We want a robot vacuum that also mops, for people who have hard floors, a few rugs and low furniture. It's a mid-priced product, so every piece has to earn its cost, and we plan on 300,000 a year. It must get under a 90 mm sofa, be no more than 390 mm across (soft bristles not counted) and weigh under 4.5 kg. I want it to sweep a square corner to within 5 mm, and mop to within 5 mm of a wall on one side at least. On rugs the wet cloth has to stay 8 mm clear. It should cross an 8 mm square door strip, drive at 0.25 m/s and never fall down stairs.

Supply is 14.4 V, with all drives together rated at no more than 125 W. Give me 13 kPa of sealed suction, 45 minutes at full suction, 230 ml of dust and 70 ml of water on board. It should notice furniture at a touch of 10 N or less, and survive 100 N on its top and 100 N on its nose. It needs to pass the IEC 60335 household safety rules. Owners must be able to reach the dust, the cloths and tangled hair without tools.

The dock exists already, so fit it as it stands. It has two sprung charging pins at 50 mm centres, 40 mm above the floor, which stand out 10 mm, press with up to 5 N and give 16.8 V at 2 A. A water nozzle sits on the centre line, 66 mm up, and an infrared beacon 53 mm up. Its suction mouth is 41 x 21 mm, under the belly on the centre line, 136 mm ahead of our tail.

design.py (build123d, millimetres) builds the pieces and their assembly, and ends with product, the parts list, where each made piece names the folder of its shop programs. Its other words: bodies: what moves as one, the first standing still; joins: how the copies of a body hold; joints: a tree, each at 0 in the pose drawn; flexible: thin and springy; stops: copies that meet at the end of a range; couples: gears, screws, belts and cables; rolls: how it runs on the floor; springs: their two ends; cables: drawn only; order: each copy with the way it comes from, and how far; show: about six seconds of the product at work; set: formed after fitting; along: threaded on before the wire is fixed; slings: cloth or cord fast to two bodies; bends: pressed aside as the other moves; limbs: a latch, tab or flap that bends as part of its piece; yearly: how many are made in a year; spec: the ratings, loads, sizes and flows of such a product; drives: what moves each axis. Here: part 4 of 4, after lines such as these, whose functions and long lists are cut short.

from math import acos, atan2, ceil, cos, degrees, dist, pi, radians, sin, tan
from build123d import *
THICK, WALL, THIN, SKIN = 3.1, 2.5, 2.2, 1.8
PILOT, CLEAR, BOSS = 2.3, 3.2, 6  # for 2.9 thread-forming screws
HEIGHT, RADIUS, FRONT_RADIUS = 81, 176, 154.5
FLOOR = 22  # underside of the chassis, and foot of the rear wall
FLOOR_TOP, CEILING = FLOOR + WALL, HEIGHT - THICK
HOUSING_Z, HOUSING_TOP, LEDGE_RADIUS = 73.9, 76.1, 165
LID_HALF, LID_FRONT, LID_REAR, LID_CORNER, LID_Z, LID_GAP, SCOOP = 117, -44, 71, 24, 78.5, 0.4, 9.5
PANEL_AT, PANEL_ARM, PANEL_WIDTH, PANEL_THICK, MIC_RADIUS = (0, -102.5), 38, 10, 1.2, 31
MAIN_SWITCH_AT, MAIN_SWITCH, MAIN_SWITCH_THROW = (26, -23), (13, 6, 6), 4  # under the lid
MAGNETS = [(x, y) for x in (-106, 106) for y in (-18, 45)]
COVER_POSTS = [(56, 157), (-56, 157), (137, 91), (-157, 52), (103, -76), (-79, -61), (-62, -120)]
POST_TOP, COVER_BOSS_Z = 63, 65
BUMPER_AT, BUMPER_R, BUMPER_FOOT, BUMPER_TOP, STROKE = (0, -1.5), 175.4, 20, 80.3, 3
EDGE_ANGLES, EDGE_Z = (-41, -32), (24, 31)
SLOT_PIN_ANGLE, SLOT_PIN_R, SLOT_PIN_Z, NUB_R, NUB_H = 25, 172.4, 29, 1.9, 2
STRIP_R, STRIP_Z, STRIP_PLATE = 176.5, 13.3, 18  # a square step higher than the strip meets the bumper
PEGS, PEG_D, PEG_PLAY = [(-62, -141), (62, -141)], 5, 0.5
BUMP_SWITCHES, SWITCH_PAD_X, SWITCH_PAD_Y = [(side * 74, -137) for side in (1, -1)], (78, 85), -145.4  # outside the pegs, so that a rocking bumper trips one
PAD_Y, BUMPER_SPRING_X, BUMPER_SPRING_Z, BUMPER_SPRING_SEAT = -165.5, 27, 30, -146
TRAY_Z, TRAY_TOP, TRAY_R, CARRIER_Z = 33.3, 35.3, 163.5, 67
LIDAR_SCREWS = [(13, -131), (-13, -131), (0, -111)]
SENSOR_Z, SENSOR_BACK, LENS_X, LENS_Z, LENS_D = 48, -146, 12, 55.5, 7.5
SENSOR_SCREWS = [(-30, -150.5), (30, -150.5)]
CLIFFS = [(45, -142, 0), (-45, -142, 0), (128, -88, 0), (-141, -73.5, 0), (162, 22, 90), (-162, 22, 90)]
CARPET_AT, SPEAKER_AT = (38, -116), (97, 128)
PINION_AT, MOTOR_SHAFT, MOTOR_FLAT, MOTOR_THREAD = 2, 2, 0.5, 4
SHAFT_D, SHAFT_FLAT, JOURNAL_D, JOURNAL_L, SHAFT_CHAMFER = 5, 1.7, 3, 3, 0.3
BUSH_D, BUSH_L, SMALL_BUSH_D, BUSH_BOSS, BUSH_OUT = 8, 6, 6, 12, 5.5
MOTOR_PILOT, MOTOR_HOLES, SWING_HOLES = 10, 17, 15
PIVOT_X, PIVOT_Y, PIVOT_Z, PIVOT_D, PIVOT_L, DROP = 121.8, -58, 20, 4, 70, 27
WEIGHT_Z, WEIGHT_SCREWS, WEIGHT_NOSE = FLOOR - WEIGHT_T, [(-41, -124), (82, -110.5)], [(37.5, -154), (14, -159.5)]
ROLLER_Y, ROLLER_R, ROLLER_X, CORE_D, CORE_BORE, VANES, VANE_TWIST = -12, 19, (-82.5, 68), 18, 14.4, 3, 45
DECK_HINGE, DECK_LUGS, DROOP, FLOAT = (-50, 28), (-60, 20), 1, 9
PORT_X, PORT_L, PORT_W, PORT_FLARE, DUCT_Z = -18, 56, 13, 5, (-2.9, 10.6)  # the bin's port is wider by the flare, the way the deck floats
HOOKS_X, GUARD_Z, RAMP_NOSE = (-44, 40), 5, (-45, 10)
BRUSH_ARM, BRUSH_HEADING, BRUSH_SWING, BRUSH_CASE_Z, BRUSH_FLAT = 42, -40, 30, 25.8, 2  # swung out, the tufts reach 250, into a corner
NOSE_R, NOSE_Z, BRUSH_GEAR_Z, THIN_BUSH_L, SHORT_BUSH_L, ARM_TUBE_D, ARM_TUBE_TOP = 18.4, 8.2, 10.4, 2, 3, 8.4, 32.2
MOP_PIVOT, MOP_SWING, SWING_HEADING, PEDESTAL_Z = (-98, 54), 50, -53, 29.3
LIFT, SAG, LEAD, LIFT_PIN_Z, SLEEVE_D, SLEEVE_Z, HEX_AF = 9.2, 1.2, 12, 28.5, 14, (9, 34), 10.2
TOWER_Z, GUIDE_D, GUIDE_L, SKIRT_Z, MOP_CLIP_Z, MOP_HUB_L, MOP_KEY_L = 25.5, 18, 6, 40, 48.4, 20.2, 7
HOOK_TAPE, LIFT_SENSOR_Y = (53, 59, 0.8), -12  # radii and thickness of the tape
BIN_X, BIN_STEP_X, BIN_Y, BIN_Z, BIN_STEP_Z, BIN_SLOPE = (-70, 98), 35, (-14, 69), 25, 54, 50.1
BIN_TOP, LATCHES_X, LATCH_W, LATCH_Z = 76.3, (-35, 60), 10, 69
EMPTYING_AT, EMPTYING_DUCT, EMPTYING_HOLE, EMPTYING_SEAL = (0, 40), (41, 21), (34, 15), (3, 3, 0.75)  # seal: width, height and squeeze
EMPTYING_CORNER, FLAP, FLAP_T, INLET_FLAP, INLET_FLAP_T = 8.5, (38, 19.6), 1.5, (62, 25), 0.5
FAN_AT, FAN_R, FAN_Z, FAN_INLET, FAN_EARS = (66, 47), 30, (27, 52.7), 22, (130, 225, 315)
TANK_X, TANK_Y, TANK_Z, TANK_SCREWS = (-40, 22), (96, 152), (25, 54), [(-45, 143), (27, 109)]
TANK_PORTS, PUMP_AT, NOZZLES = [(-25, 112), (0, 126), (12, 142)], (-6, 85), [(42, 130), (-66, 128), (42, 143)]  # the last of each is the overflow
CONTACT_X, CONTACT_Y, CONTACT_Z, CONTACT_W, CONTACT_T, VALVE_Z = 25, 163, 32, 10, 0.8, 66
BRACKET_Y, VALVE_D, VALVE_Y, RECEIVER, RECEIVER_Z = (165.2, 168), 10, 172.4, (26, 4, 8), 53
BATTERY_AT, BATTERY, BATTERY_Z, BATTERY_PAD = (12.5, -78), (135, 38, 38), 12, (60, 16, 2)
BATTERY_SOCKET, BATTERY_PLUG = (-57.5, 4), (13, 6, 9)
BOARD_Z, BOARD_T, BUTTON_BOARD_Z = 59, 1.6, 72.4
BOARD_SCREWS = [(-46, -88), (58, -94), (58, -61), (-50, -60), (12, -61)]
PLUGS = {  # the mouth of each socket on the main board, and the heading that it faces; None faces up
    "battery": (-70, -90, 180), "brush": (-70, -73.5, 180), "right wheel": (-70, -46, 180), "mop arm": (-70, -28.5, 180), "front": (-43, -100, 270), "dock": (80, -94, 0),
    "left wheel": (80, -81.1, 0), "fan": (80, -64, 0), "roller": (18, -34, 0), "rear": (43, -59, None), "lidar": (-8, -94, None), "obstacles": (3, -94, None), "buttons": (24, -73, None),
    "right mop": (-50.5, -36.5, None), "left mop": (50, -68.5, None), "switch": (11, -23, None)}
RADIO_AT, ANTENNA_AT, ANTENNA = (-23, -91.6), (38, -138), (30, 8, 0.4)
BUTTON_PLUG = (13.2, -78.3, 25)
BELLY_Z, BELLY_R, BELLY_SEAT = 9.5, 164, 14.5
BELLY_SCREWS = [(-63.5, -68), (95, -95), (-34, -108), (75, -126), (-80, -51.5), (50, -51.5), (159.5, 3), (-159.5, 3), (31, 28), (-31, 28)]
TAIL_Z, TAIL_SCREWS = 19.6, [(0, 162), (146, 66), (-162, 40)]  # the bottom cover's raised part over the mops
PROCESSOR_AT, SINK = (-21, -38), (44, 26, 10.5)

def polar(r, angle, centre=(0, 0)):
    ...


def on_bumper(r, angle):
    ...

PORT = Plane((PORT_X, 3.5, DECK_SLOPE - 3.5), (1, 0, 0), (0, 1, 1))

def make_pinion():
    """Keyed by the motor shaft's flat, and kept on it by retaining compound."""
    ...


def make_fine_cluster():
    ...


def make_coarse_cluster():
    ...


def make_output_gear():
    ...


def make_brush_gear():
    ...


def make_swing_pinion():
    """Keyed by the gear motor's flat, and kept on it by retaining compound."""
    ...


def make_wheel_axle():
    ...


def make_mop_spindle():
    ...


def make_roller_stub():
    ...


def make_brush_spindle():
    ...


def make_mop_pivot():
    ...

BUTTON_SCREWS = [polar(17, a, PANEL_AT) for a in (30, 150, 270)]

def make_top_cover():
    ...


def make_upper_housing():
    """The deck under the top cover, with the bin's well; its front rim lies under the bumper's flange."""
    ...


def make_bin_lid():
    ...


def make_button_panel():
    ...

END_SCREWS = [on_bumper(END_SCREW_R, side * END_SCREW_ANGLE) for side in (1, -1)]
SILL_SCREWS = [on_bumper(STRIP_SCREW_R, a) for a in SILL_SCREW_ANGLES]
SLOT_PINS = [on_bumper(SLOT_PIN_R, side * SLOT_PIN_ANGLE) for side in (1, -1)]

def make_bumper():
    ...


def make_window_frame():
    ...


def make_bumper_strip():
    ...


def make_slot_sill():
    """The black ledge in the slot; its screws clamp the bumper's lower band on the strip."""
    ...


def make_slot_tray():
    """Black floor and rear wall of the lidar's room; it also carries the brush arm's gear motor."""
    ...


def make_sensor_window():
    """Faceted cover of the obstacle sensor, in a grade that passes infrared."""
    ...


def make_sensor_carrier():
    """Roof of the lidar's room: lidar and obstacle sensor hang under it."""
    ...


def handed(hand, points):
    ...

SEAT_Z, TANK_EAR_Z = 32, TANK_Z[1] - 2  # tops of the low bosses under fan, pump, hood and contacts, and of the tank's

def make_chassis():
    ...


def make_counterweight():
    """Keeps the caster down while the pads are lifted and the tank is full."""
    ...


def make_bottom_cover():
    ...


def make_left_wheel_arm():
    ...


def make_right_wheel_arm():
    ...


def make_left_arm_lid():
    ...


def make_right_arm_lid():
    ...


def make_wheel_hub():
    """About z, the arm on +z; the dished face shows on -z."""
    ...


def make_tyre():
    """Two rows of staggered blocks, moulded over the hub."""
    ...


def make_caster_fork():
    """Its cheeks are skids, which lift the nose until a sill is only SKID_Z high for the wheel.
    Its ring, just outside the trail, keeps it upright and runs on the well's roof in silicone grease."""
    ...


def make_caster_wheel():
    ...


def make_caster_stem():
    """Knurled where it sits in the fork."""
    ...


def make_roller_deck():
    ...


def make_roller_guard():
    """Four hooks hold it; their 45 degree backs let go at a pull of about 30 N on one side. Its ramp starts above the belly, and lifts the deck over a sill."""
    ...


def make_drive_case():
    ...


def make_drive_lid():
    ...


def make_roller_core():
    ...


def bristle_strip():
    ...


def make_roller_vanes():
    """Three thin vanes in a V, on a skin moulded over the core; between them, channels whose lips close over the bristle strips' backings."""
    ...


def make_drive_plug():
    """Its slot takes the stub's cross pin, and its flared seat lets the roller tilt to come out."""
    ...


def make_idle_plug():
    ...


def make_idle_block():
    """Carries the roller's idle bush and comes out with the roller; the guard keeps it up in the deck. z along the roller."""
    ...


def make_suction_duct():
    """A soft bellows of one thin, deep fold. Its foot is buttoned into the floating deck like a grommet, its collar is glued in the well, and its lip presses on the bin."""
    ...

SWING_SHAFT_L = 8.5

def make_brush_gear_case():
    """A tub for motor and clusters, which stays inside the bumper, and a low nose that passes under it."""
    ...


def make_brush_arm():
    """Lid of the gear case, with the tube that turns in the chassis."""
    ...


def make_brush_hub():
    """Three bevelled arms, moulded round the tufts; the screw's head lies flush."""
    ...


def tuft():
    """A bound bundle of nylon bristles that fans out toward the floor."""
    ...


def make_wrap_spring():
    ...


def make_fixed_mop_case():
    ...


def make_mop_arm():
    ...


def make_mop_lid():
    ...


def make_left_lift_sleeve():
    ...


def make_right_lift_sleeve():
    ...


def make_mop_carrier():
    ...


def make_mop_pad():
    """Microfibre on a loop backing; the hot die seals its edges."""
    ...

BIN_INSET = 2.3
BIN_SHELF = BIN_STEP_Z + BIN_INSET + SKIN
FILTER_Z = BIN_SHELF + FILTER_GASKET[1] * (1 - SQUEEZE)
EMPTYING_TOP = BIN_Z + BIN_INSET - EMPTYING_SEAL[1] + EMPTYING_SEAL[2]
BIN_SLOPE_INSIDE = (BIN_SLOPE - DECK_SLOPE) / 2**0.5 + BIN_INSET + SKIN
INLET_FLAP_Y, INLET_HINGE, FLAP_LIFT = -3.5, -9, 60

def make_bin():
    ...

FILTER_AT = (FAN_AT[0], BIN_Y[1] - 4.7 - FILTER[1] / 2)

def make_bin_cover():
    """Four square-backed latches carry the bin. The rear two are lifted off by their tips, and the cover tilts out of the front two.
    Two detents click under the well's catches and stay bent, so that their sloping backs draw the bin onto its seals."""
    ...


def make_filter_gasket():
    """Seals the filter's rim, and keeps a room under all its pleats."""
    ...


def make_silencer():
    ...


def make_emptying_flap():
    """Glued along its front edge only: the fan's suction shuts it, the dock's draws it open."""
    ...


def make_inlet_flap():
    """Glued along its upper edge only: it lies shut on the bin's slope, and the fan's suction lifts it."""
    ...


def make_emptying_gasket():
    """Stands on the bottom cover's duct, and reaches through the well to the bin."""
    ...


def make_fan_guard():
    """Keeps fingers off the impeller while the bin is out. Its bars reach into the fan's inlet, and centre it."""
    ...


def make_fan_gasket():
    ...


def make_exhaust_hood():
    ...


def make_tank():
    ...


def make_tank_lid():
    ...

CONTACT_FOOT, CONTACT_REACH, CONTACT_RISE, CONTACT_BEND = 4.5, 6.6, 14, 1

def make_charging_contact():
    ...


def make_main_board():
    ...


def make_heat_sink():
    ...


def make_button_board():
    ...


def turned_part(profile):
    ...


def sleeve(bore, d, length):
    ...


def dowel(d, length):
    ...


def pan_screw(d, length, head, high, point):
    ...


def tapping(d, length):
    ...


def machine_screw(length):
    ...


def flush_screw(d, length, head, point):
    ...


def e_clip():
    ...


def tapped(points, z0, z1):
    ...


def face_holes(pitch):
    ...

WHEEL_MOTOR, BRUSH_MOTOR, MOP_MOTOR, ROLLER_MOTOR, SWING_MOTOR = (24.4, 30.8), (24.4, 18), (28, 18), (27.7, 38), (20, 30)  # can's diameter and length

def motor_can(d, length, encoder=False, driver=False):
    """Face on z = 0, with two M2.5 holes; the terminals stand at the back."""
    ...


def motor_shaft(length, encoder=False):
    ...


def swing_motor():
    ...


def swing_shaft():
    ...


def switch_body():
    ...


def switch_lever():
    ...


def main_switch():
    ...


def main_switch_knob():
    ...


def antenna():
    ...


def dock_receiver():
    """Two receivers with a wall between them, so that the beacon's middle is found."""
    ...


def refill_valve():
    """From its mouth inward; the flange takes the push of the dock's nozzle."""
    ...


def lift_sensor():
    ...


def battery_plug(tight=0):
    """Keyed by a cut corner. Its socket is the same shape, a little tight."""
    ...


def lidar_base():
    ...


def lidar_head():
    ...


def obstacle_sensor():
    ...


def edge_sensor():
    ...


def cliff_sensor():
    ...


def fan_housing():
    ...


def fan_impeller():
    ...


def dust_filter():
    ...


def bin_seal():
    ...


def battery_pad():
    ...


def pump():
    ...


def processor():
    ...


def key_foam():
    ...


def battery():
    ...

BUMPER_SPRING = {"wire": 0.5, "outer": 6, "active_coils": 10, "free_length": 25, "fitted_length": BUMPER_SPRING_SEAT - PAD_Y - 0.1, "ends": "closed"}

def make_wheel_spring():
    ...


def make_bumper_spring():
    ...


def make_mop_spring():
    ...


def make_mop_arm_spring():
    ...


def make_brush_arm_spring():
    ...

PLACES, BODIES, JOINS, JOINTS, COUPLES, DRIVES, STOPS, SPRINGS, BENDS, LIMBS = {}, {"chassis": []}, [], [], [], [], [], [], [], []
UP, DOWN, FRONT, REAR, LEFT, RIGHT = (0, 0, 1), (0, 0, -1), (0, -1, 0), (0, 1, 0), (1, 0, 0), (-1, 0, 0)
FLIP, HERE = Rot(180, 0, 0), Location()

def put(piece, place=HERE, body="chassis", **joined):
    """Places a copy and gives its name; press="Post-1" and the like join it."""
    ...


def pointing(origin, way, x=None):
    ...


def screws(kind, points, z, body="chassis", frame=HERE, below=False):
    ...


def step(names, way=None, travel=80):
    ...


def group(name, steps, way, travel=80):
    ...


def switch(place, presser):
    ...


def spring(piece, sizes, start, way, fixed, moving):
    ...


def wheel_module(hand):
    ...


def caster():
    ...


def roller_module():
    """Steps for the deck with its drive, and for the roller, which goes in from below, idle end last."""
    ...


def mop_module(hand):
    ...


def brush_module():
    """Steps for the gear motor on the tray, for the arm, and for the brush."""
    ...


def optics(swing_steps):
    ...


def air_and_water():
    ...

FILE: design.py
def top_cover():
    cover, housing = put("Top cover"), put("Upper housing")
    duct = put("Suction duct", Location(PORT), "deck", snap="Roller deck-1", glue=housing)
    main = [put("Main switch", Pos(*MAIN_SWITCH_AT, HOUSING_TOP), glue=housing), put("Main switch knob", Pos(*MAIN_SWITCH_AT, HOUSING_TOP), "main switch")]
    JOINTS.append({"name": "main switch", "type": "slide", "on": "chassis", "moves": "main switch", "at": [*MAIN_SWITCH_AT, HOUSING_TOP], "axis": list(RIGHT), "range": [0, MAIN_SWITCH_THROW], "holds_by": main})
    STOPS.extend({"joint": "main switch", "at": at, "between": main} for at in (0, MAIN_SWITCH_THROW))
    magnets = [put("Magnet", Pos(*p, LID_Z - 2), glue=cover) for p in MAGNETS]
    board = put("Button board", Pos(0, 0, BUTTON_BOARD_Z))
    foam = put("Key foam", Pos(*PANEL_AT, BUTTON_BOARD_Z + BOARD_T), glue=board)
    steps = [step(cover), step(magnets, UP, 10), step(put("Button panel", glue=cover), UP, 10), *group("key", [step(board), step(foam, UP, 10)], DOWN, 60),
             step(screws("Small screw", BUTTON_SCREWS, BUTTON_BOARD_Z, below=True), DOWN, 60)]
    lid, dust_bin = put("Bin lid"), put("Bin", rests=housing)
    lid_magnets = [put("Lid magnet", Pos(*p, LID_Z), glue=lid, magnet=mate) for p, mate in zip(MAGNETS, magnets)]
    flap_place = Location(PORT) * Pos(0, INLET_FLAP_Y, BIN_SLOPE_INSIDE)
    flap = put("Inlet flap", flap_place, glue=dust_bin)
    LIMBS.append({"name": "inlet flap", "of": flap, "box": [[-INLET_FLAP[0], INLET_HINGE, -1], [*INLET_FLAP, 2]], "at": list((flap_place * Pos(0, INLET_HINGE, INLET_FLAP_T)).position), "axis": list(LEFT), "range": [0, FLAP_LIFT]})
    bin_steps = [step(dust_bin), step(flap, UP, 45), step(put("Emptying flap", Pos(*EMPTYING_AT, BIN_Z + BIN_INSET - FLAP_T), glue=dust_bin), DOWN, 10),
                 step(put("Filter gasket", Pos(*FILTER_AT, BIN_SHELF), glue=dust_bin), UP, 25), step(put("Filter", Pos(*FILTER_AT, FILTER_Z)), UP, 25),
                 *group("sealed cover", [step(bin_cover := put("Bin cover", snap=dust_bin)), step(put("Bin seal", glue=bin_cover), DOWN, 12)], UP, 15)]
    JOINS.append([bin_cover, housing, "snap"])
    return ([*group("housing", [step(housing), step(duct, -PORT.z_dir, 15), step(main, UP, 15)], UP), *group("cover", steps, UP), step(screws("Long screw", COVER_POSTS, POST_TOP - 2, below=True), DOWN, 60)],
            [*group("dust bin", bin_steps, UP, 60), *group("lid", [step(lid), step(lid_magnets, DOWN, 5)], UP, 10)])


def bumper():
    """Steps for its springs and switches, and for the bumper."""
    JOINTS.append({"name": "bumper", "type": "slide", "on": "chassis", "moves": "bumper", "at": [0, PEGS[0][1], FLOOR], "axis": [0, 1, 0], "range": [0, STROKE]})
    shell, sill, strip = (put(piece, HERE, "bumper") for piece in ("Bumper", "Slot sill", "Bumper strip"))
    STOPS.extend({"joint": "bumper", "at": at, "between": [piece, CHASSIS]} for at, piece in ((0, strip), (STROKE, shell)))
    coils = [spring("Bumper spring", BUMPER_SPRING, (side * BUMPER_SPRING_X, BUMPER_SPRING_SEAT, BUMPER_SPRING_Z), FRONT, "chassis", "bumper") for side in (1, -1)]
    switches = [switch(pointing((*p, FLOOR_TOP + 3.25), (0, 0, side), (side, 0, 0)), sill) for p, side in zip(BUMP_SWITCHES, (1, -1))]
    steps = [step(shell), step(put("Window frame", HERE, "bumper", glue=shell), FRONT, 10), step(put("Edge sensor", HERE, "bumper", glue=shell), REAR, 30), step(sill, REAR, 150),
             step([put("Slot pin", Pos(*p, SLOT_PIN_Z), "bumper", glue=shell) for p in SLOT_PINS], DOWN, 45)]
    return ([step(coils, UP, 20), *switches],
            [*group("front bumper", steps, FRONT, 180), step(strip, DOWN, 25), step(screws("Small screw", SILL_SCREWS + END_SCREWS, STRIP_PLATE, "bumper", below=True), DOWN, 20)])


CHASSIS = put("Chassis")
deck_steps, roller_steps = roller_module()
left_mop, left_pad = mop_module(1)
right_mop, right_pad = mop_module(-1)
swing_steps, brush_arm_steps, brush_steps = brush_module()
bumper_springs, bumper_steps = bumper()
cover_steps, bin_steps = top_cover()
ORDER = [
    step(CHASSIS),
    step([put("Cliff sensor", Pos(x, y, 0) * Rot(0, 0, turn), glue=CHASSIS) for x, y, turn in CLIFFS], UP),  # they are glued into their pockets
    step([put("Carpet sensor", Pos(*CARPET_AT, 0), glue=CHASSIS), put("Speaker", Pos(*SPEAKER_AT, FLOOR_TOP), glue=CHASSIS)], UP),
    *caster(), *bumper_springs, *wheel_module(1), *wheel_module(-1), *deck_steps, *left_mop, *right_mop, *air_and_water(), *optics(swing_steps),
    *group("electronics", [step(board := put("Main board", Pos(0, 0, BOARD_Z))), step(chip := put("Processor", Pos(*PROCESSOR_AT, BOARD_Z + BOARD_T), solder=board), UP, 5),
                           step(put("Heat sink", Pos(*PROCESSOR_AT, BOARD_Z + BOARD_T + 0.9), glue=chip), UP, 15)], UP, 30),
    step(screws("Short screw", BOARD_SCREWS, BOARD_Z + BOARD_T), UP, 30),
    *cover_steps, *bumper_steps, *brush_arm_steps,
    step(put("Counterweight", Pos(0, 0, WEIGHT_Z)), DOWN, 30), step([put("Hinge washer", Pos(*p, WEIGHT_Z - 0.8)) for p in WEIGHT_SCREWS], DOWN, 20),
    step(screws("Short screw", WEIGHT_SCREWS, WEIGHT_Z - 0.8, below=True), DOWN, 20),
    *group("pack", [step(pack := put("Battery", Pos(*BATTERY_AT, BATTERY_Z))), step(put("Battery pad", Pos(*BATTERY_AT, BATTERY_Z + BATTERY[2]), glue=pack), UP, 5),
                    step(put("Battery plug", Pos(*BATTERY_AT, BATTERY_Z) * Pos(*BATTERY_SOCKET, BATTERY[2]), press=pack), UP, 10)], DOWN, 60),
    *group("belly", [step(belly := put("Bottom cover")), step(put("Emptying gasket", Pos(*EMPTYING_AT, EMPTYING_TOP), glue=belly), UP, 10)], DOWN, 30),
    step(screws("Screw", BELLY_SCREWS, BELLY_SEAT - 2, below=True) + screws("Screw", TAIL_SCREWS, TAIL_Z, below=True), DOWN, 20),
    *roller_steps, *brush_steps, *left_pad, *right_pad, *bin_steps,
]

# ---------------------------------------------------------------- harness and water tubes
# Rails: battery 14.4 V (12 to 16.8), 10 A fuse, then a transistor that the main switch works; about 7 A at full suction, 9.3 A with every drive at its rating.
#   5 V 3 A and 3.3 V 3 A come by step-down converters from the battery or the dock, so that a flat pack is charged too; asleep, the controller stops the 5 V.
#   The dock gives 16.8 V 2 A at the two contacts, through socket "dock" (JST XH, 3 A) and a switch that the controller closes.
# socket        JST         reaches                                   driver or input
# battery       VH 10 A     pack with its thermistor                  fuse; voltage and temperature inputs
# switch        SH          main switch under the lid                 cuts every drive and the converters off the pack
# fan           VH 10 A     fan, 4.5 A                                its own driver, speed and tacho lines
# roller        VH 10 A     roller motor, 1.25 A                      H-bridge limited to 3.3 A; its shunt shows a jam
# left wheel    PH 2 A      wheel motor, 0.45 A                       H-bridge limited to 1.3 A, shunt; two Hall inputs; drop switch (right wheel likewise)
# left mop      PH 2 A      mop motor, 0.7 A, 1 A peak                its own driver behind a 1.1 A resettable fuse; speed, direction and tacho (right mop likewise)
# mop arm       GH 1 A      arm's gear motor, 0.1 A                   H-bridge limited to 0.22 A; two end positions; right lift sensor; rear right cliff sensor
# rear          SH 1 A      pump 0.15 A, speaker                      low-side switch behind a 0.5 A resettable fuse; amplifier; left lift sensor, rear left cliff sensor, dock receiver
# brush         GH 1 A      brush motor 0.3 A, arm's gear motor       low-side switch with shunt behind a 0.5 A resettable fuse; H-bridge limited to 0.22 A; two end positions
# front         GH          four cliff sensors, edge, carpet, bumper  analogue inputs on 3.3 V; two switch inputs
# lidar, obstacles   SH     5 V 0.2 A each                            serial links to the processor
# buttons       SH          touch key, lamp, microphones              the key, a drop switch or a cliff sensor stops all drives
# The brushed 12 V motors are held to their voltage by pulse width. The hooks that keep the leads in their ways are left out

CABLES = []


def spot(copy, *point):
    """A point of a copy, in the body that carries it."""
    piece, number = copy.rsplit("-", 1)
    body = next(name for name, copies in BODIES.items() if copy in copies)
    return [body, [round(v, 1) for v in (PLACES[piece][int(number) - 1] * Pos(*point)).position]]


def cable(d, start, way, end, finish):
    CABLES.append({"d": d, "finish": finish, "through": [start, *[p if isinstance(p[0], str) else ["chassis", list(p)] for p in way], end]})


def lead(plug, aside, d, way, ends, tails=((), ())):
    """Two cores side by side from a socket of the main board, so far aside from its middle. Signal cores run with them, undrawn."""
    (x, y, facing), top = PLUGS[plug], BOARD_Z + BOARD_T
    for side, end, tail, colour in zip((1, -1), ends, tails, ("red", "black")):
        shift, across = side * 0.33 * d, aside + side * (1 if facing is None and d > 1 else 0.6 * d)
        if facing is None:
            start = ["chassis", [x + across, y, top + (6 if d > 1 else 4.3)], list(UP)]
        else:
            start = ["chassis", [*polar(across, facing + 90, polar(-3 * d, facing, (x, y))), top + 1.2 + d], [*polar(1, facing), 0]]
        beside = [[p[0], [v + shift for v in p[1]]] if isinstance(p[0], str) else [v + shift for v in p] for p in way]
        cable(d, start, beside + list(tail), end, colour + " rubber")


def pins(copy, x, y, z, apart=2.4):
    return [spot(copy, x + side * apart / 2, y, z) for side in (1, -1)]


def terminals(copy, motor, reach=8):
    return [spot(copy, 0, side * reach, -motor[1] - 2) for side in (1, -1)]


def encoder(number):
    return [spot(f"Wheel motor-{number}", x, -10.3, -WHEEL_MOTOR[1] - 3) for x in (-1.2, 1.2)]


def driver_socket(number):
    return pins(f"Mop motor-{number}", 0, 8, -MOP_MOTOR[1] - 2)


def lift_pins(number):
    return pins(f"Lift sensor-{number}", 0, LIFT_SENSOR_Y - 1.2, TOWER_Z + 6)


def loop(centre, r, start, sweep, z0, z1):
    """Spare length, laid in a turn."""
    count = abs(sweep) // 45
    return [(*polar(r, start + sweep * k / count, centre), z0 + (z1 - z0) * k / count) for k in range(count + 1)]


def cliff(number):
    return pins(f"Cliff sensor-{number}", 0, 0, FLOOR_TOP + 1.5)


def contacts(number):
    return pins(f"Microswitch-{number}", 0, 2.9, 0, 10)


def over_wheel_well(hand):
    return handed(hand, [(101, 22, 64), (104, 32.5, 63), (116, 32.7, 61), (134, 35, 62), (150, 36, 63), (161, 32, 53), (163, 24, 34)])


def into_wheel_well(hand):
    """A bow on the well's roof, which pays out as the wheel drops."""
    return handed(hand, [(105, -64, 62), (110, -58, 62), (105, -52, 62), (98, -51.5, 61.5), (95.5, -53, 57)])


def channel(x, z):
    """Between the bin's well and the left wheel, and on over the exhaust hood."""
    return [(x - 1.5, -30, z), (x, -15, z), (x, 20, z), (x, 58, z)]


def under_tray(k):
    """Down from the front socket, side by side."""
    return [(-45 + 1.2 * k, -108, 59), (-39.5 + k, -107.5, 46), (-38 + k, -106.5 + 0.4 * k, 34)]


def from_rear_socket(k):
    return [(44 + 2 * k, -58 + 1.5 * k, 70.5), (56, -57 + 1.5 * k, 71.8), (82, -55 + 1.5 * k, 71.5), (95, -44 + 2 * k, 70.5)]


def round_mop_pivot(z, *on_arm):
    """Close round the pivot and on along the arm, so that the lead only slackens as the arm swings out."""
    return [(-101, 22, z + 6), (-101.5, 38, z + 2), (-106, 47, z), *[["mop arm give", p] for p in ((-105, 63, z), *on_arm)]]


def over_caster(k):
    return [(x, -111 + 1.5 * k, 32) for x in (-24, -10, 10, 24)]


# Spare length lets each plug be made in the open: the pack's and the brush motor's below the belly, the edge sensor's before the bumper goes on,
# and those of main switch and button board while housing and cover are held a hand's breadth up.
lead("battery", 0, 2, [(-79, -89, 63), (-86, -81, 59), (-79, -72, 56), (-58, -66, 56), (-34, -66, 56), *loop((-18, -75), 9, 90, -180, 56, 56), (-27, -80, 55.6), (-33, -75.5, 54.8)],
     [spot("Battery plug-1", BATTERY_PLUG[0] / 2, side * 1.4, 4.2) for side in (-1, 1)])
lead("switch", 0, 0.8, [(10, -27, 70.5), (5, -36, 72), (4, -52, 71.5), *loop((13, -61), 9, 180, 180, 71, 70), (22, -50, 69), (25, -36, 67.5), (26, -27, 66.5)], pins("Main switch-1", 0, 0, -MAIN_SWITCH[2], 4))
lead("fan", 0, 1.8, [(91, -61, 65), (99, -45, 66), (101.3, -20, 62), (101, 0, 56), (100, 22, 46)], pins("Fan-1", *polar(FAN_R, -25), 42, 0.6))
lead("dock", 0, 1.5, [(90, -91, 65), (94, -78, 69), (97, -55, 72), *channel(99.9, 72), (92, 75, 71), (55, 77, 64), (37, 96, 46), (37, 138, 40)],
     [spot(f"Charging contact-{k}", 0, 0.8 - CONTACT_FOOT, CONTACT_T) for k in (1, 2)], ([(30, 154, 37)], [(26, 154, 42), (10, 154, 41), (-14, 154, 39)]))
lead("roller", 0, 1.8, [(23, -34, 63)], terminals("Roller motor-1", ROLLER_MOTOR), ([(28, -33, 53)], []))
lead("left wheel", -2, 1.2, [(89, -79, 63), (96, -67, 63), *into_wheel_well(1)], encoder(1))
lead("left wheel", 4, 1, [(88, -75, 66), (96, -62, 70), (108, -48, 68)], contacts(3))
lead("right wheel", 2, 1.2, [(-80, -49, 65), (-92, -60, 63), *into_wheel_well(-1)], encoder(2))
lead("right wheel", -4, 1, [(-85, -40, 64), (-105, -39, 64)], contacts(4))
lead("right mop", 0, 1.2, [(-55, -35, 72), (-68, -31, 71), (-80, -20, 64), (-92, 2, 50), *round_mop_pivot(37, (-106, 73, 32), (-102, 79, 27), (-95, 79, 27))], driver_socket(2))
lead("mop arm", -3, 1, [(-82, -20, 66), (-86, 10, 67), (-88, 28, 68)], terminals("Swing motor-1", SWING_MOTOR, 6))
lead("mop arm", 1, 0.8, [(-81, -27, 61), (-94, 0, 55), *round_mop_pivot(41, (-104, 82, 41), (-93, 100, 40), (-82, 107, 38))], lift_pins(2))
lead("mop arm", 3, 0.8, [(-84, -28, 64), (-95, -5, 64), *over_wheel_well(-1)], cliff(6))
lead("brush", -3, 1, [(-84, -72, 67), (-104, -75, 68), *loop((-110, -88), 12, 135, 135, 67, 63), (-98, -96, 60)], terminals("Brush motor-1", BRUSH_MOTOR))
lead("brush", 1, 1, [(-78, -79, 67), (-83, -95, 70), (-87, -108, 70)], terminals("Swing motor-2", SWING_MOTOR, 6))
lead("front", -6, 0.8, [(-54, -106, 62), (-72, -102, 55), (-92, -84, 56), (-112, -72, 57), (-134, -71, 54), (-140, -73, 38)], cliff(4))
lead("front", -4, 0.8, [*under_tray(0), (-39.5, -116, 29), *loop((-35, -131), 6, 180, 675, 25.8, 29), (-54, -128, 29), (-76, -129, 29), (-90, -134, 29)],
     [["bumper", [*on_bumper(170.6, EDGE_ANGLES[1] - 1), z]] for z in (29, 27)])
lead("front", -2.5, 0.8, [*under_tray(1), (-37, -116, 31.5), (-41, -134, 31.5)], cliff(2))
lead("front", -1, 0.8, [*under_tray(2), (-35.5, -116, 31.5), (-44, -126, 31.5), (-66, -130.5, 31)], contacts(2))
lead("front", 0.5, 0.8, [*under_tray(3), *over_caster(0), (44, -124, 31), (66, -130.5, 30)], contacts(1))
lead("front", 2, 0.8, [*under_tray(4), *over_caster(1), (33, -124, 31.5), (40, -136, 30)], cliff(1))
lead("front", 3.5, 0.8, [*under_tray(5), *over_caster(2), (33, -111, 31)], pins("Carpet sensor-1", 0, 0, FLOOR_TOP + 1.5))
lead("front", 5, 0.8, [*under_tray(6), *over_caster(3), (78, -107, 30), (116, -93, 30)], cliff(3))
lead("rear", -4, 0.8, [*from_rear_socket(0), *channel(102.2, 72), (110, 76, 70), (121, 98, 64), (117, 118, 44)], pins("Speaker-1", 0, 0, 6, 8))
lead("rear", -2, 0.8, [*from_rear_socket(1), *channel(99.3, 69), (91, 74, 68), (55, 75, 60), (26, 80, 48)], [spot("Pump-1", 20, side * 3, SEAT_Z + 11) for side in (1, -1)])
lead("rear", 0, 0.8, [*from_rear_socket(2), *channel(103.4, 69), (98, 78, 68), (92, 85, 56), (84, 93, 40)], lift_pins(1))
lead("rear", 2, 0.8, [*from_rear_socket(3), (101, -20, 66), *over_wheel_well(1)], cliff(5))
lead("rear", 4, 0.8, [*from_rear_socket(4), *channel(103.5, 72), (94, 80, 71), (55, 80, 66), (34, 98, 59), (29, 138, 57), (24, 160, 54), (18, 169, 53)],
     [spot("Dock receiver-1", RECEIVER[0] / 2, side, 2) for side in (1, -1)])
lead("left mop", 0, 1.2, [(55, -67, 72), (70, -62, 72.4), (86, -52, 69), (97, -40, 68), *channel(101.3, 69), (93, 78, 66), (58, 80, 58), (41, 96, 40), (44, 116, 29), (52, 124, 27)], driver_socket(1)[::-1])
lead("lidar", 0, 0.8, [(-9, -99, 70), (-10, -111, 70.6)], pins("Lidar-1", -10, -116, CARRIER_Z))
lead("obstacles", 0, 0.8, [(4, -99, 70), (6, -112, 70.3), (6, -135, 70.3), (2, -147, 70.6)], pins("Obstacle sensor-1", 0, -152, CARRIER_Z))
lead("buttons", 0, 0.8, [(20, -72, 68), (8, -68, 67), (-4, -58, 66.5), *loop((-18, -68), 11, 90, 540, 66, 69), (0, -79, 68.5), (8, -78, 68.5)], pins("Button board-1", *BUTTON_PLUG[:2], -1.5, 1))
cable(1.1, ["chassis", [RADIO_AT[0] + 5, RADIO_AT[1] + 4, BOARD_Z + BOARD_T + 3]], [(-6, -88, 66.5), (12, -92, 68), (18, -102, 70.2), (21, -120, 70.2), (21, -133, 70.2)],
      spot("Antenna-1", 2 - ANTENNA[0] / 2, 0, ANTENNA[2]), "grey rubber")

PORT_TOP = TANK_Z[1] + SKIN + 5
tank_port = lambda k: [*spot("Tank lid-1", *TANK_PORTS[k], PORT_TOP), list(UP)]
pump_port = lambda x, way: [*spot("Pump-1", x, 0, SEAT_Z + 20), list(way)]
nozzle = lambda k: ["chassis", [*NOZZLES[k], FLOOR_TOP + 7], list(DOWN)]
cable(3, tank_port(1), [(0, 130, 68), (0, 139, 70.5), (0, 149, 67.5)], [*spot("Refill valve-1", 0, 0, 15), list(REAR)], "clear")
cable(3, tank_port(2), [(17, 142, 69), (28, 142.5, 70), (39, 143, 60)], nozzle(2), "clear")  # a full tank runs over onto the pad, in the dock's basin
cable(3, tank_port(0), [(-22, 100, 71), (-19, 87, 62)], pump_port(-13, DOWN), "clear")
cable(3, pump_port(13, UP), [(14, 89, 63), (30, 102, 65), (41, 124, 52)], nozzle(0), "clear")
cable(3, pump_port(3, UP), [(-10, 91, 63), (-30, 96, 61), (-47, 109, 55), (-61, 124, 46)], nozzle(1), "clear")


def copies(piece, shape):
    return [place * shape for place in PLACES[piece]]


if __name__ == "__main__":
    assembly = Compound(children=[
        *copies("Chassis", make_chassis()),  # Chassis
        *copies("Top cover", make_top_cover()),  # Top cover
        *copies("Upper housing", make_upper_housing()),  # Upper housing
        *copies("Bin lid", make_bin_lid()),  # Bin lid
        *copies("Button panel", make_button_panel()),  # Button panel
        *copies("Bumper", make_bumper()),  # Bumper
        *copies("Window frame", make_window_frame()),  # Window frame
        *copies("Bumper strip", make_bumper_strip()),  # Bumper strip
        *copies("Slot sill", make_slot_sill()),  # Slot sill
        *copies("Slot tray", make_slot_tray()),  # Slot tray
        *copies("Sensor window", make_sensor_window()),  # Sensor window
        *copies("Sensor carrier", make_sensor_carrier()),  # Sensor carrier
        *copies("Bottom cover", make_bottom_cover()),  # Bottom cover
        *copies("Pinion", make_pinion()),  # Pinion
        *copies("Fine cluster", make_fine_cluster()),  # Fine cluster
        *copies("Coarse cluster", make_coarse_cluster()),  # Coarse cluster
        *copies("Output gear", make_output_gear()),  # Output gear
        *copies("Swing pinion", make_swing_pinion()),  # Swing pinion
        *copies("Wheel axle", make_wheel_axle()),  # Wheel axle
        *copies("Mop spindle", make_mop_spindle()),  # Mop spindle
        *copies("Roller stub", make_roller_stub()),  # Roller stub
        *copies("Brush spindle", make_brush_spindle()),  # Brush spindle
        *copies("Mop pivot", make_mop_pivot()),  # Mop pivot
        *copies("Left wheel arm", make_left_wheel_arm()),  # Left wheel arm
        *copies("Right wheel arm", make_right_wheel_arm()),  # Right wheel arm
        *copies("Left arm lid", make_left_arm_lid()),  # Left arm lid
        *copies("Right arm lid", make_right_arm_lid()),  # Right arm lid
        *copies("Wheel hub", make_wheel_hub()),  # Wheel hub
        *copies("Tyre", make_tyre()),  # Tyre
        *copies("Wheel spring", make_wheel_spring()),  # Wheel spring
        *copies("Caster fork", make_caster_fork()),  # Caster fork
        *copies("Caster wheel", make_caster_wheel()),  # Caster wheel
        *copies("Caster stem", make_caster_stem()),  # Caster stem
        *copies("Roller deck", make_roller_deck()),  # Roller deck
        *copies("Roller guard", make_roller_guard()),  # Roller guard
        *copies("Drive case", make_drive_case()),  # Drive case
        *copies("Drive lid", make_drive_lid()),  # Drive lid
        *copies("Roller core", make_roller_core()),  # Roller core
        *copies("Roller vanes", make_roller_vanes()),  # Roller vanes
        *copies("Drive plug", make_drive_plug()),  # Drive plug
        *copies("Idle plug", make_idle_plug()),  # Idle plug
        *copies("Idle block", make_idle_block()),  # Idle block
        *copies("Suction duct", make_suction_duct()),  # Suction duct
        *copies("Brush gear case", make_brush_gear_case()),  # Brush gear case
        *copies("Brush arm", make_brush_arm()),  # Brush arm
        *copies("Brush hub", make_brush_hub()),  # Brush hub
        *copies("Fixed mop case", make_fixed_mop_case()),  # Fixed mop case
        *copies("Mop arm", make_mop_arm()),  # Mop arm
        *copies("Mop lid", make_mop_lid()),  # Mop lid
        *copies("Left lift sleeve", make_left_lift_sleeve()),  # Left lift sleeve
        *copies("Right lift sleeve", make_right_lift_sleeve()),  # Right lift sleeve
        *copies("Mop spring", make_mop_spring()),  # Mop spring
        *copies("Mop carrier", make_mop_carrier()),  # Mop carrier
        *copies("Mop pad", make_mop_pad()),  # Mop pad
        *copies("Bin", make_bin()),  # Bin
        *copies("Bin cover", make_bin_cover()),  # Bin cover
        *copies("Emptying flap", make_emptying_flap()),  # Emptying flap
        *copies("Fan guard", make_fan_guard()),  # Fan guard
        *copies("Fan gasket", make_fan_gasket()),  # Fan gasket
        *copies("Filter gasket", make_filter_gasket()),  # Filter gasket
        *copies("Silencer", make_silencer()),  # Silencer
        *copies("Exhaust hood", make_exhaust_hood()),  # Exhaust hood
        *copies("Tank", make_tank()),  # Tank
        *copies("Tank lid", make_tank_lid()),  # Tank lid
        *copies("Charging contact", make_charging_contact()),  # Charging contact
        *copies("Bumper spring", make_bumper_spring()),  # Bumper spring
        *copies("Heat sink", make_heat_sink()),  # Heat sink
        *copies("Main board", make_main_board()),  # Main board
        *copies("Button board", make_button_board()),  # Button board
        *copies("Brush gear", make_brush_gear()),  # Brush gear
        *copies("Mop arm spring", make_mop_arm_spring()),  # Mop arm spring
        *copies("Brush arm spring", make_brush_arm_spring()),  # Brush arm spring
        *copies("Wrap spring", make_wrap_spring()),  # Wrap spring
        *copies("Inlet flap", make_inlet_flap()),  # Inlet flap
        *copies("Emptying gasket", make_emptying_gasket()),  # Emptying gasket
        *copies("Screw", tapping(2.9, 9.5)),  # Screw
        *copies("Short screw", tapping(2.9, 8)),  # Short screw
        *copies("Small screw", tapping(2.2, 6.5)),  # Small screw
        *copies("Motor screw", machine_screw(5)),  # Motor screw
        *copies("Brush screw", flush_screw(2.5, 5, 4.7, point=False)),  # Brush screw
        *copies("E-clip", e_clip()),  # E-clip
        *copies("Gear pin 20", dowel(2, 20)),  # Gear pin 20
        *copies("Gear pin 16", dowel(2, 16)),  # Gear pin 16
        *copies("Gear pin 14", dowel(2, 14)),  # Gear pin 14
        *copies("Cross pin", dowel(2, 7)),  # Cross pin
        *copies("Slot pin", dowel(1.5, 32)),  # Slot pin
        *copies("Pivot pin", dowel(PIVOT_D, PIVOT_L)),  # Pivot pin
        *copies("Hinge pin", dowel(3, 90)),  # Hinge pin
        *copies("Drive pin", dowel(2, 10)),  # Drive pin
        *copies("Idle pin", dowel(3, 8)),  # Idle pin
        *copies("Magnet", dowel(6, 2)),  # Magnet
        *copies("Lid magnet", dowel(6, 1)),  # Lid magnet
        *copies("Sleeve magnet", dowel(10, 2)),  # Sleeve magnet
        *copies("Hinge washer", sleeve(3.2, 9, 0.8)),  # Hinge washer
        *copies("Bush", sleeve(SHAFT_D + 0.04, BUSH_D, BUSH_L)),  # Bush
        *copies("Small bush", sleeve(JOURNAL_D + 0.04, SMALL_BUSH_D, JOURNAL_L)),  # Small bush
        *copies("Wheel motor", motor_can(*WHEEL_MOTOR, encoder=True)),  # Wheel motor
        *copies("Wheel motor shaft", motor_shaft(WHEEL_MOTOR[1], encoder=True)),  # Wheel motor shaft
        *copies("Brush motor", motor_can(*BRUSH_MOTOR)),  # Brush motor
        *copies("Brush motor shaft", motor_shaft(BRUSH_MOTOR[1])),  # Brush motor shaft
        *copies("Mop motor", motor_can(*MOP_MOTOR, driver=True)),  # Mop motor
        *copies("Mop motor shaft", motor_shaft(MOP_MOTOR[1])),  # Mop motor shaft
        *copies("Roller motor", motor_can(*ROLLER_MOTOR)),  # Roller motor
        *copies("Roller motor shaft", motor_shaft(ROLLER_MOTOR[1])),  # Roller motor shaft
        *copies("Swing motor", swing_motor()),  # Swing motor
        *copies("Swing motor shaft", swing_shaft()),  # Swing motor shaft
        *copies("Microswitch", switch_body()),  # Microswitch
        *copies("Microswitch lever", switch_lever()),  # Microswitch lever
        *copies("Lidar", lidar_base()),  # Lidar
        *copies("Lidar head", lidar_head()),  # Lidar head
        *copies("Obstacle sensor", obstacle_sensor()),  # Obstacle sensor
        *copies("Edge sensor", edge_sensor()),  # Edge sensor
        *copies("Cliff sensor", cliff_sensor()),  # Cliff sensor
        *copies("Carpet sensor", turned_part([(0, 13), (6, 13), (6, FLOOR_TOP), (7.5, FLOOR_TOP), (7.5, FLOOR_TOP + 1.5), (0, FLOOR_TOP + 1.5)])),  # Carpet sensor
        *copies("Speaker", turned_part([(0, 1.5), (8.8, 0), (10, 0), (10, 2.5), (6, 3.5), (6, 6), (0, 6)])),  # Speaker
        *copies("Fan", fan_housing()),  # Fan
        *copies("Fan impeller", fan_impeller()),  # Fan impeller
        *copies("Fan mount", sleeve(CLEAR, 7, 1)),  # Fan mount
        *copies("Filter", dust_filter()),  # Filter
        *copies("Pump", pump()),  # Pump
        *copies("Refill valve", refill_valve()),  # Refill valve
        *copies("Battery", battery()),  # Battery
        *copies("Tuft", tuft()),  # Tuft
        *copies("Long screw", tapping(2.9, 13)),  # Long screw
        *copies("Lens", dowel(LENS_D - 0.08, 1.2)),  # Lens
        *copies("Processor", processor()),  # Processor
        *copies("Key foam", key_foam()),  # Key foam
        *copies("Bristle strip", bristle_strip()),  # Bristle strip
        *copies("Caster axle", dowel(3, 22)),  # Caster axle
        *copies("Bin seal", bin_seal()),  # Bin seal
        *copies("Battery pad", battery_pad()),  # Battery pad
        *copies("Vent membrane", dowel(8, 0.5)),  # Vent membrane
        *copies("Flush screw", flush_screw(2.2, 6.5, 3.8, point=True)),  # Flush screw
        *copies("Arm screw", pan_screw(2, 5, 5.2, 1.6, point=False)),  # Arm screw
        *copies("Short bush", sleeve(SHAFT_D + 0.04, BUSH_D, SHORT_BUSH_L)),  # Short bush
        *copies("Thin bush", sleeve(JOURNAL_D + 0.04, SMALL_BUSH_D, THIN_BUSH_L)),  # Thin bush
        *copies("Sleeve bush", sleeve(SLEEVE_D + 0.04, GUIDE_D, GUIDE_L)),  # Sleeve bush
        *copies("Lift sensor", lift_sensor()),  # Lift sensor
        *copies("Hook tape", sleeve(2 * HOOK_TAPE[0], 2 * HOOK_TAPE[1], HOOK_TAPE[2])),  # Hook tape
        *copies("Dock receiver", dock_receiver()),  # Dock receiver
        *copies("Antenna", antenna()),  # Antenna
        *copies("Main switch", main_switch()),  # Main switch
        *copies("Main switch knob", main_switch_knob()),  # Main switch knob

        *copies("Battery plug", battery_plug()),  # Battery plug
        *copies("Counterweight", make_counterweight()),  # Counterweight
    ])

WHITE, BLACK, GREY, LIGHT_GREY, SMOKE, NATURAL = (f"{colour} plastic" for colour in ("#f4f4f6", "#121214", "#3a3c40", "#b9bbbe", "#2e2e33", "#eeeadc"))
WHEEL_UNIT = "brushed DC motor 370, 12 V 6 W, 5 mN m at 5000 rpm, with Hall encoder"
BRUSH_UNIT = "brushed DC motor 310, 12 V 3 W, 2 mN m at 8000 rpm"
MOP_UNIT = "brushless inner-rotor motor 28 x 18, 14.4 V 8 W, 5 mN m at 11700 rpm, with built-in driver limited to 1 A, and speed, direction and tacho lines"
ROLLER_UNIT = "brushed DC motor 385, 14.4 V 18 W, 10 mN m at 8000 rpm"
SWING_UNIT = "gear motor 20 mm, 12 V 1 W, 0.13 N m at 16 rpm, with end-position sensors"
SWITCH_UNIT = "microswitch with leaf lever, trips after 1.2 mm, 30 V 0.1 A"
MAIN_SWITCH_UNIT = "panel slide switch 30 V 0.3 A"
LIDAR_UNIT = "time-of-flight lidar 5 V 1 W with brushless motor"
FAN_UNIT = "brushless fan motor 14.4 V 65 W, 15 kPa, with impeller, volute and driver"
MOTOR_THREADS = tapped(face_holes(MOTOR_HOLES), 0, -MOTOR_THREAD)


def made(folder, material, finish):
    return {"folder": folder, "material": material, "finish": finish}


def unit(name, finish, grams, **more):
    return {"bought": name, "finish": finish, "grams": grams, **more}


def cleaning(turns):
    """Roller, side brush, mops, lidar and fan after so many turns. The roller sweeps back toward its port, brush and pads sweep inward, and the air lifts the flap."""
    return {"roller": 1080 * turns, "side brush": -720 * turns, "left mop": -360 * turns, "right mop": 360 * turns, "lidar": 720 * turns, "fan": -1440 * turns,
            "inlet flap": FLAP_LIFT}


def lifting(turns, share):
    """The spindles run back while the sleeves stand, which raises the pads."""
    back = share * 360 * LIFT / LEAD
    return {"left mop": back - 360 * turns, "left mop lift": -back, "right mop": 360 * turns - back, "right mop lift": back}


product = {
    "name": "Slim vacuuming and mopping robot",
    "yearly": 300000,
    "pieces": {
        "Chassis": made("chassis", "PC-ABS V0", WHITE),
        "Top cover": made("top_cover", "PC-ABS", WHITE),
        "Upper housing": made("upper_housing", "PC-ABS V0", WHITE),
        "Bin lid": made("bin_lid", "PC-ABS", WHITE),
        "Button panel": made("button_panel", "PC", BLACK),
        "Bumper": made("bumper", "PC-ABS", WHITE),
        "Window frame": made("window_frame", "PC-ABS", WHITE),
        "Bumper strip": made("bumper_strip", "PC-ABS", WHITE),
        "Slot sill": made("slot_sill", "ABS", BLACK),
        "Slot tray": made("slot_tray", "ABS", BLACK),
        "Sensor window": made("sensor_window", "PC", SMOKE),
        "Sensor carrier": made("sensor_carrier", "ABS", BLACK),
        "Bottom cover": made("bottom_cover", "PC-ABS V0", WHITE),
        "Pinion": made("pinion", "sintered steel", "steel"),
        "Fine cluster": made("fine_cluster", "acetal (POM)", NATURAL),
        "Coarse cluster": made("coarse_cluster", "acetal (POM)", NATURAL),
        "Output gear": made("output_gear", "acetal (POM)", NATURAL),
        "Swing pinion": made("swing_pinion", "sintered steel", "steel"),
        "Wheel axle": made("wheel_axle", "stainless steel 303", "stainless steel"),
        "Mop spindle": made("mop_spindle", "stainless steel 303", "stainless steel"),
        "Roller stub": made("roller_stub", "stainless steel 303", "stainless steel"),
        "Brush spindle": made("brush_spindle", "stainless steel 303", "stainless steel"),
        "Mop pivot": made("mop_pivot", "stainless steel 303", "stainless steel"),
        "Left wheel arm": made("left_wheel_arm", "PA6-GF30", GREY),
        "Right wheel arm": made("right_wheel_arm", "PA6-GF30", GREY),
        "Left arm lid": made("left_arm_lid", "PA6-GF30", GREY),
        "Right arm lid": made("right_arm_lid", "PA6-GF30", GREY),
        "Wheel hub": made("wheel_hub", "ABS", GREY),
        "Tyre": made("tyre", "TPE", "black rubber"),
        "Wheel spring": made("wheel_spring", "spring steel", "steel"),
        "Caster fork": made("caster_fork", "PA6", WHITE),
        "Caster wheel": made("caster_wheel", "acetal (POM)", BLACK),
        "Caster stem": made("caster_stem", "cold-heading steel C10C", "zinc steel"),
        "Roller deck": made("roller_deck", "ABS", LIGHT_GREY),
        "Roller guard": made("roller_guard", "ABS", LIGHT_GREY),
        "Drive case": made("drive_case", "PA6-GF30", GREY),
        "Drive lid": made("drive_lid", "PA6-GF30", GREY),
        "Roller core": made("roller_core", "ABS", GREY),
        "Roller vanes": made("roller_vanes", "TPE", "#3d5f8f rubber"),
        "Drive plug": made("drive_plug", "ABS", GREY),
        "Idle plug": made("idle_plug", "ABS", GREY),
        "Idle block": made("idle_block", "ABS", GREY),
        "Suction duct": made("suction_duct", "rubber EPDM", "black rubber"),
        "Brush gear case": made("brush_gear_case", "PA6-GF30", GREY),
        "Brush arm": made("brush_arm", "PA6-GF30", GREY),
        "Brush hub": made("brush_hub", "PA6", BLACK),
        "Fixed mop case": made("fixed_mop_case", "PA6-GF30", GREY),
        "Mop arm": made("mop_arm", "PA6-GF30", GREY),
        "Mop lid": made("mop_lid", "PA6-GF30", GREY),
        "Left lift sleeve": {**made("left_lift_sleeve", "acetal (POM)", NATURAL), "set": True},
        "Right lift sleeve": {**made("right_lift_sleeve", "acetal (POM)", NATURAL), "set": True},
        "Mop spring": made("mop_spring", "stainless steel 304", "stainless steel"),
        "Mop carrier": made("mop_carrier", "ABS", WHITE),
        "Mop pad": made("mop_pad", "fabric", "#a9a7ad fabric"),
        "Bin": made("bin", "ABS", "clear"),
        "Bin cover": made("bin_cover", "ABS", "clear"),
        "Emptying flap": made("emptying_flap", "rubber EPDM", "black rubber"),
        "Fan guard": made("fan_guard", "ABS", BLACK),
        "Fan gasket": made("fan_gasket", "foam", "black foam"),
        "Filter gasket": made("filter_gasket", "foam", "black foam"),
        "Silencer": made("silencer", "foam", "black foam"),
        "Exhaust hood": made("exhaust_hood", "ABS", LIGHT_GREY),
        "Tank": made("tank", "PP", NATURAL),
        "Tank lid": made("tank_lid", "PP", NATURAL),
        "Charging contact": made("charging_contact", "brass C260", "gold"),
        "Bumper spring": made("bumper_spring", "spring steel", "steel"),
        "Heat sink": made("heat_sink", "aluminium 6063-T6", "aluminium"),
        "Main board": made("main_board", "FR4", "green"),
        "Button board": made("button_board", "FR4", "green"),
        "Brush gear": made("brush_gear", "acetal (POM)", NATURAL),
        "Mop arm spring": made("mop_arm_spring", "spring steel", "steel"),
        "Brush arm spring": made("brush_arm_spring", "spring steel", "steel"),
        "Wrap spring": made("wrap_spring", "stainless spring steel 301", "stainless steel") | {"flexible": True},
        "Inlet flap": made("inlet_flap", "rubber EPDM", "black rubber"),
        "Emptying gasket": made("emptying_gasket", "foam", "black foam"),
        "Screw": {"bought": "TAPPING 2.9x9.5"},
        "Short screw": {"bought": "TAPPING 2.9x8"},
        "Small screw": {"bought": "TAPPING 2.2x6.5"},
        "Motor screw": {"bought": "ISO7045 M2.5x5"},
        "Brush screw": unit("countersunk screw ISO 7046 M2.5 x 5 with nylon locking patch", "zinc steel", 0.3, material="steel", threads=[{"male": True, "d": 2.5, "pitch": 0.45, "from": [0, 0, -1.3], "to": [0, 0, -5]}]),
        "E-clip": {"bought": "DIN6799 3.2"},
        "Gear pin 20": {"bought": "ISO2338 2x20"},
        "Gear pin 16": {"bought": "ISO2338 2x16"},
        "Gear pin 14": {"bought": "ISO2338 2x14"},
        "Cross pin": {"bought": "ISO2338 2x7"},
        "Slot pin": {"bought": "ISO2338 1.5x32"},
        "Pivot pin": {"bought": "ISO2338 4x70"},
        "Hinge pin": {"bought": "ISO2338 3x90"},
        "Drive pin": {"bought": "ISO2338 2x10"},
        "Idle pin": {"bought": "ISO2338 3x8"},
        "Magnet": {"bought": "MAGNET 6x2"},
        "Lid magnet": {"bought": "MAGNET 6x1"},
        "Sleeve magnet": {"bought": "MAGNET 10x2"},
        "Hinge washer": unit("large washer ISO 7093 M3", "zinc steel", 0.4, material="steel"),
        "Bush": unit("oiled sintered bronze bush 5 x 8 x 6", "bronze", 1.2, material="sintered bronze"),
        "Small bush": unit("oiled sintered bronze bush 3 x 6 x 3", "bronze", 0.4, material="sintered bronze"),
        "Wheel motor": unit(WHEEL_UNIT, "steel", 62, threads=MOTOR_THREADS),
        "Wheel motor shaft": unit(WHEEL_UNIT, "steel", 2.5),
        "Brush motor": unit(BRUSH_UNIT, "steel", 30, threads=MOTOR_THREADS),
        "Brush motor shaft": unit(BRUSH_UNIT, "steel", 0.6),
        "Mop motor": unit(MOP_UNIT, "steel", 42, threads=MOTOR_THREADS),
        "Mop motor shaft": unit(MOP_UNIT, "steel", 0.6),
        "Roller motor": unit(ROLLER_UNIT, "steel", 84, threads=MOTOR_THREADS),
        "Roller motor shaft": unit(ROLLER_UNIT, "steel", 1),
        "Swing motor": unit(SWING_UNIT, "steel", 36, threads=tapped(face_holes(SWING_HOLES), 0, -MOTOR_THREAD)),
        "Swing motor shaft": unit(SWING_UNIT, "steel", 1.5, threads=[{"male": False, "d": 2, "pitch": 0.4, "from": [0, 0, SWING_SHAFT_L], "to": [0, 0, SWING_SHAFT_L - 6]}]),
        "Microswitch": unit(SWITCH_UNIT, BLACK, 0.6),
        "Microswitch lever": unit(SWITCH_UNIT, "steel", 0.1, flexible=True, material="stainless spring steel 301"),
        "Lidar": unit(LIDAR_UNIT, BLACK, 36, threads=tapped(LIDAR_SCREWS, CARRIER_Z, CARRIER_Z - 5)),
        "Lidar head": unit(LIDAR_UNIT, BLACK, 14),
        "Obstacle sensor": unit("structured-light obstacle sensor module 5 V 1 W", "#77777d plastic", 24, threads=tapped(SENSOR_SCREWS, CARRIER_Z, CARRIER_Z - 5)),
        "Edge sensor": unit("infrared edge sensor 3.3 V", SMOKE, 2),
        "Cliff sensor": unit("infrared cliff sensor 3.3 V", BLACK, 2),
        "Carpet sensor": unit("ultrasonic carpet sensor 3.3 V", BLACK, 3),
        "Speaker": unit("speaker 20 mm 8 ohm 1 W", BLACK, 5),
        "Fan": unit(FAN_UNIT, BLACK, 130),
        "Fan impeller": unit(FAN_UNIT, GREY, 25),
        "Fan mount": unit("rubber washer 3.2 x 7 x 1", "black rubber", 0.1, material="rubber NR"),
        "Filter": unit("pleated filter E11 50 x 58 x 10", "white paper", 11),
        "Pump": unit("peristaltic water pump 12 V 2 W with two outlets", WHITE, 42),
        "Refill valve": unit("refill check valve 10 mm", LIGHT_GREY, 2),
        "Battery": unit("lithium-ion battery pack 14.4 V 6400 mAh, 4S2P 18650, with protection board and thermistor", "#2f62b5 plastic", 420),
        "Tuft": unit("bound tuft of nylon bristles 68 mm", "#18181a plastic", 0.5, flexible=True, material="PA6"),
        "Long screw": {"bought": "TAPPING 2.9x13"},
        "Lens": unit("infrared filter glass 7.4 x 1.2", "#85858c plastic", 0.1, material="glass"),
        "Processor": unit("vision processor with memory, QFN-64, 3.3 V 2 W", BLACK, 0.3),
        "Key foam": unit("conductive foam block 4 x 4 x 6", "grey foam", 0.1, material="foam"),
        "Bristle strip": unit("strip of nylon bristles on a T-shaped backing, 9 high, 150 long", "#dcdcdc plastic", 2.5, material="PA6"),
        "Caster axle": unit("stainless pin 3 x 22, knurled at one end", "stainless steel", 1.2, material="stainless steel 304"),
        "Bin seal": unit("self-adhesive closed-cell foam tape 3 x 2", "black foam", 0.4, material="foam"),
        "Battery pad": unit("self-adhesive foam pad 60 x 16 x 2", "black foam", 0.1, material="foam"),
        "Vent membrane": unit("weldable waterproof vent membrane 8 mm, on polypropylene", WHITE, 0.1, material="PP"),
        "Flush screw": unit("countersunk tapping screw ISO 7050 2.2 x 6.5", "zinc steel", 0.2, material="steel", threads=[{"male": True, "d": 2.2, "pitch": -0.8, "from": [0, 0, -1], "to": [0, 0, -6.5]}]),
        "Arm screw": unit("washer head screw M2 x 5 with nylon locking patch", "zinc steel", 0.3, material="steel", threads=[{"male": True, "d": 2, "pitch": 0.4, "from": [0, 0, 0], "to": [0, 0, -5]}]),
        "Short bush": unit("oiled sintered bronze bush 5 x 8 x 3", "bronze", 0.6, material="sintered bronze"),
        "Thin bush": unit("oiled sintered bronze bush 3 x 6 x 2", "bronze", 0.3, material="sintered bronze"),
        "Sleeve bush": unit("oiled sintered bronze bush 14 x 18 x 6", "bronze", 4, material="sintered bronze"),
        "Lift sensor": unit("potted Hall sensor 3.3 V", BLACK, 0.3),
        "Hook tape": unit("self-adhesive hook tape, ring 118 x 106", WHITE, 1, material="PA6"),
        "Dock receiver": unit("twin infrared beacon receiver 38 kHz 3.3 V", SMOKE, 2),
        "Antenna": unit("self-adhesive film antenna 2.4 GHz with U.FL lead", BLACK, 0.5),
        "Main switch": unit(MAIN_SWITCH_UNIT, BLACK, 0.8),
        "Main switch knob": unit(MAIN_SWITCH_UNIT, "#c0281e plastic", 0.1),
        "Battery plug": unit("keyed three-pole plug 15 A", "#e0c030 plastic", 1.5),
        "Counterweight": made("counterweight", "mild steel S235", "zinc steel"),
    },
    "bodies": BODIES,
    "joins": JOINS,
    "joints": JOINTS,
    "couples": COUPLES,
    "drives": DRIVES,
    "stops": STOPS,
    "springs": SPRINGS,
    "bends": BENDS,
    "limbs": LIMBS,
    "slings": [["Suction duct-1", "chassis", "deck"]],
    "cables": CABLES,
    "order": ORDER,
    "rolls": {"along": [0, -1, 0], "wheels": [["left wheel", "Tyre-1"], ["right wheel", "Tyre-2"], ["caster wheel", "Caster wheel-1"]]},
    "show": [
        {"move": {"roll": 200, **cleaning(1)}, "seconds": 1.5, "steady": True},
        {"move": {"roll": 400, "mop arm": MOP_SWING, "brush arm": BRUSH_SWING, **cleaning(2)}, "seconds": 1.5, "steady": True},
        {"move": {"bumper": STROKE, "mop arm give": -MOP_SWING / 2, "brush arm give": -BRUSH_SWING / 2}, "seconds": 0.6},
        {"move": {"bumper": 0, "roll": 350, "mop arm give": 0, "brush arm give": 0, "mop arm": 0, "brush arm": 0}, "seconds": 0.8},
        {"move": {"roll": 300, **lifting(2, 1), "deck": FLOAT}, "seconds": 1},
        {"move": {**lifting(2, 0), "deck": 0}, "seconds": 0.8},
    ],
    "spec": {"size": [353, 353, HEIGHT], "grams": 3900, "volts": 14.4, "watts": 125,
             "loads": [{"on": "Top cover-1", "newtons": 100, "way": list(DOWN), "at": [0, 110, HEIGHT]}, {"on": "Bumper-1", "newtons": 100, "way": list(REAR), "at": [0, -176, 28]}],
             "flows": [{"of": "air", "in": [PORT_X, ROLLER_Y + 14, GUARD_Z + 1], "out": [FAN_AT[0] - 30, FAN_AT[1], BIN_TOP - 4], "open": {"inlet flap": FLAP_LIFT}, "bore": 10}]},
}
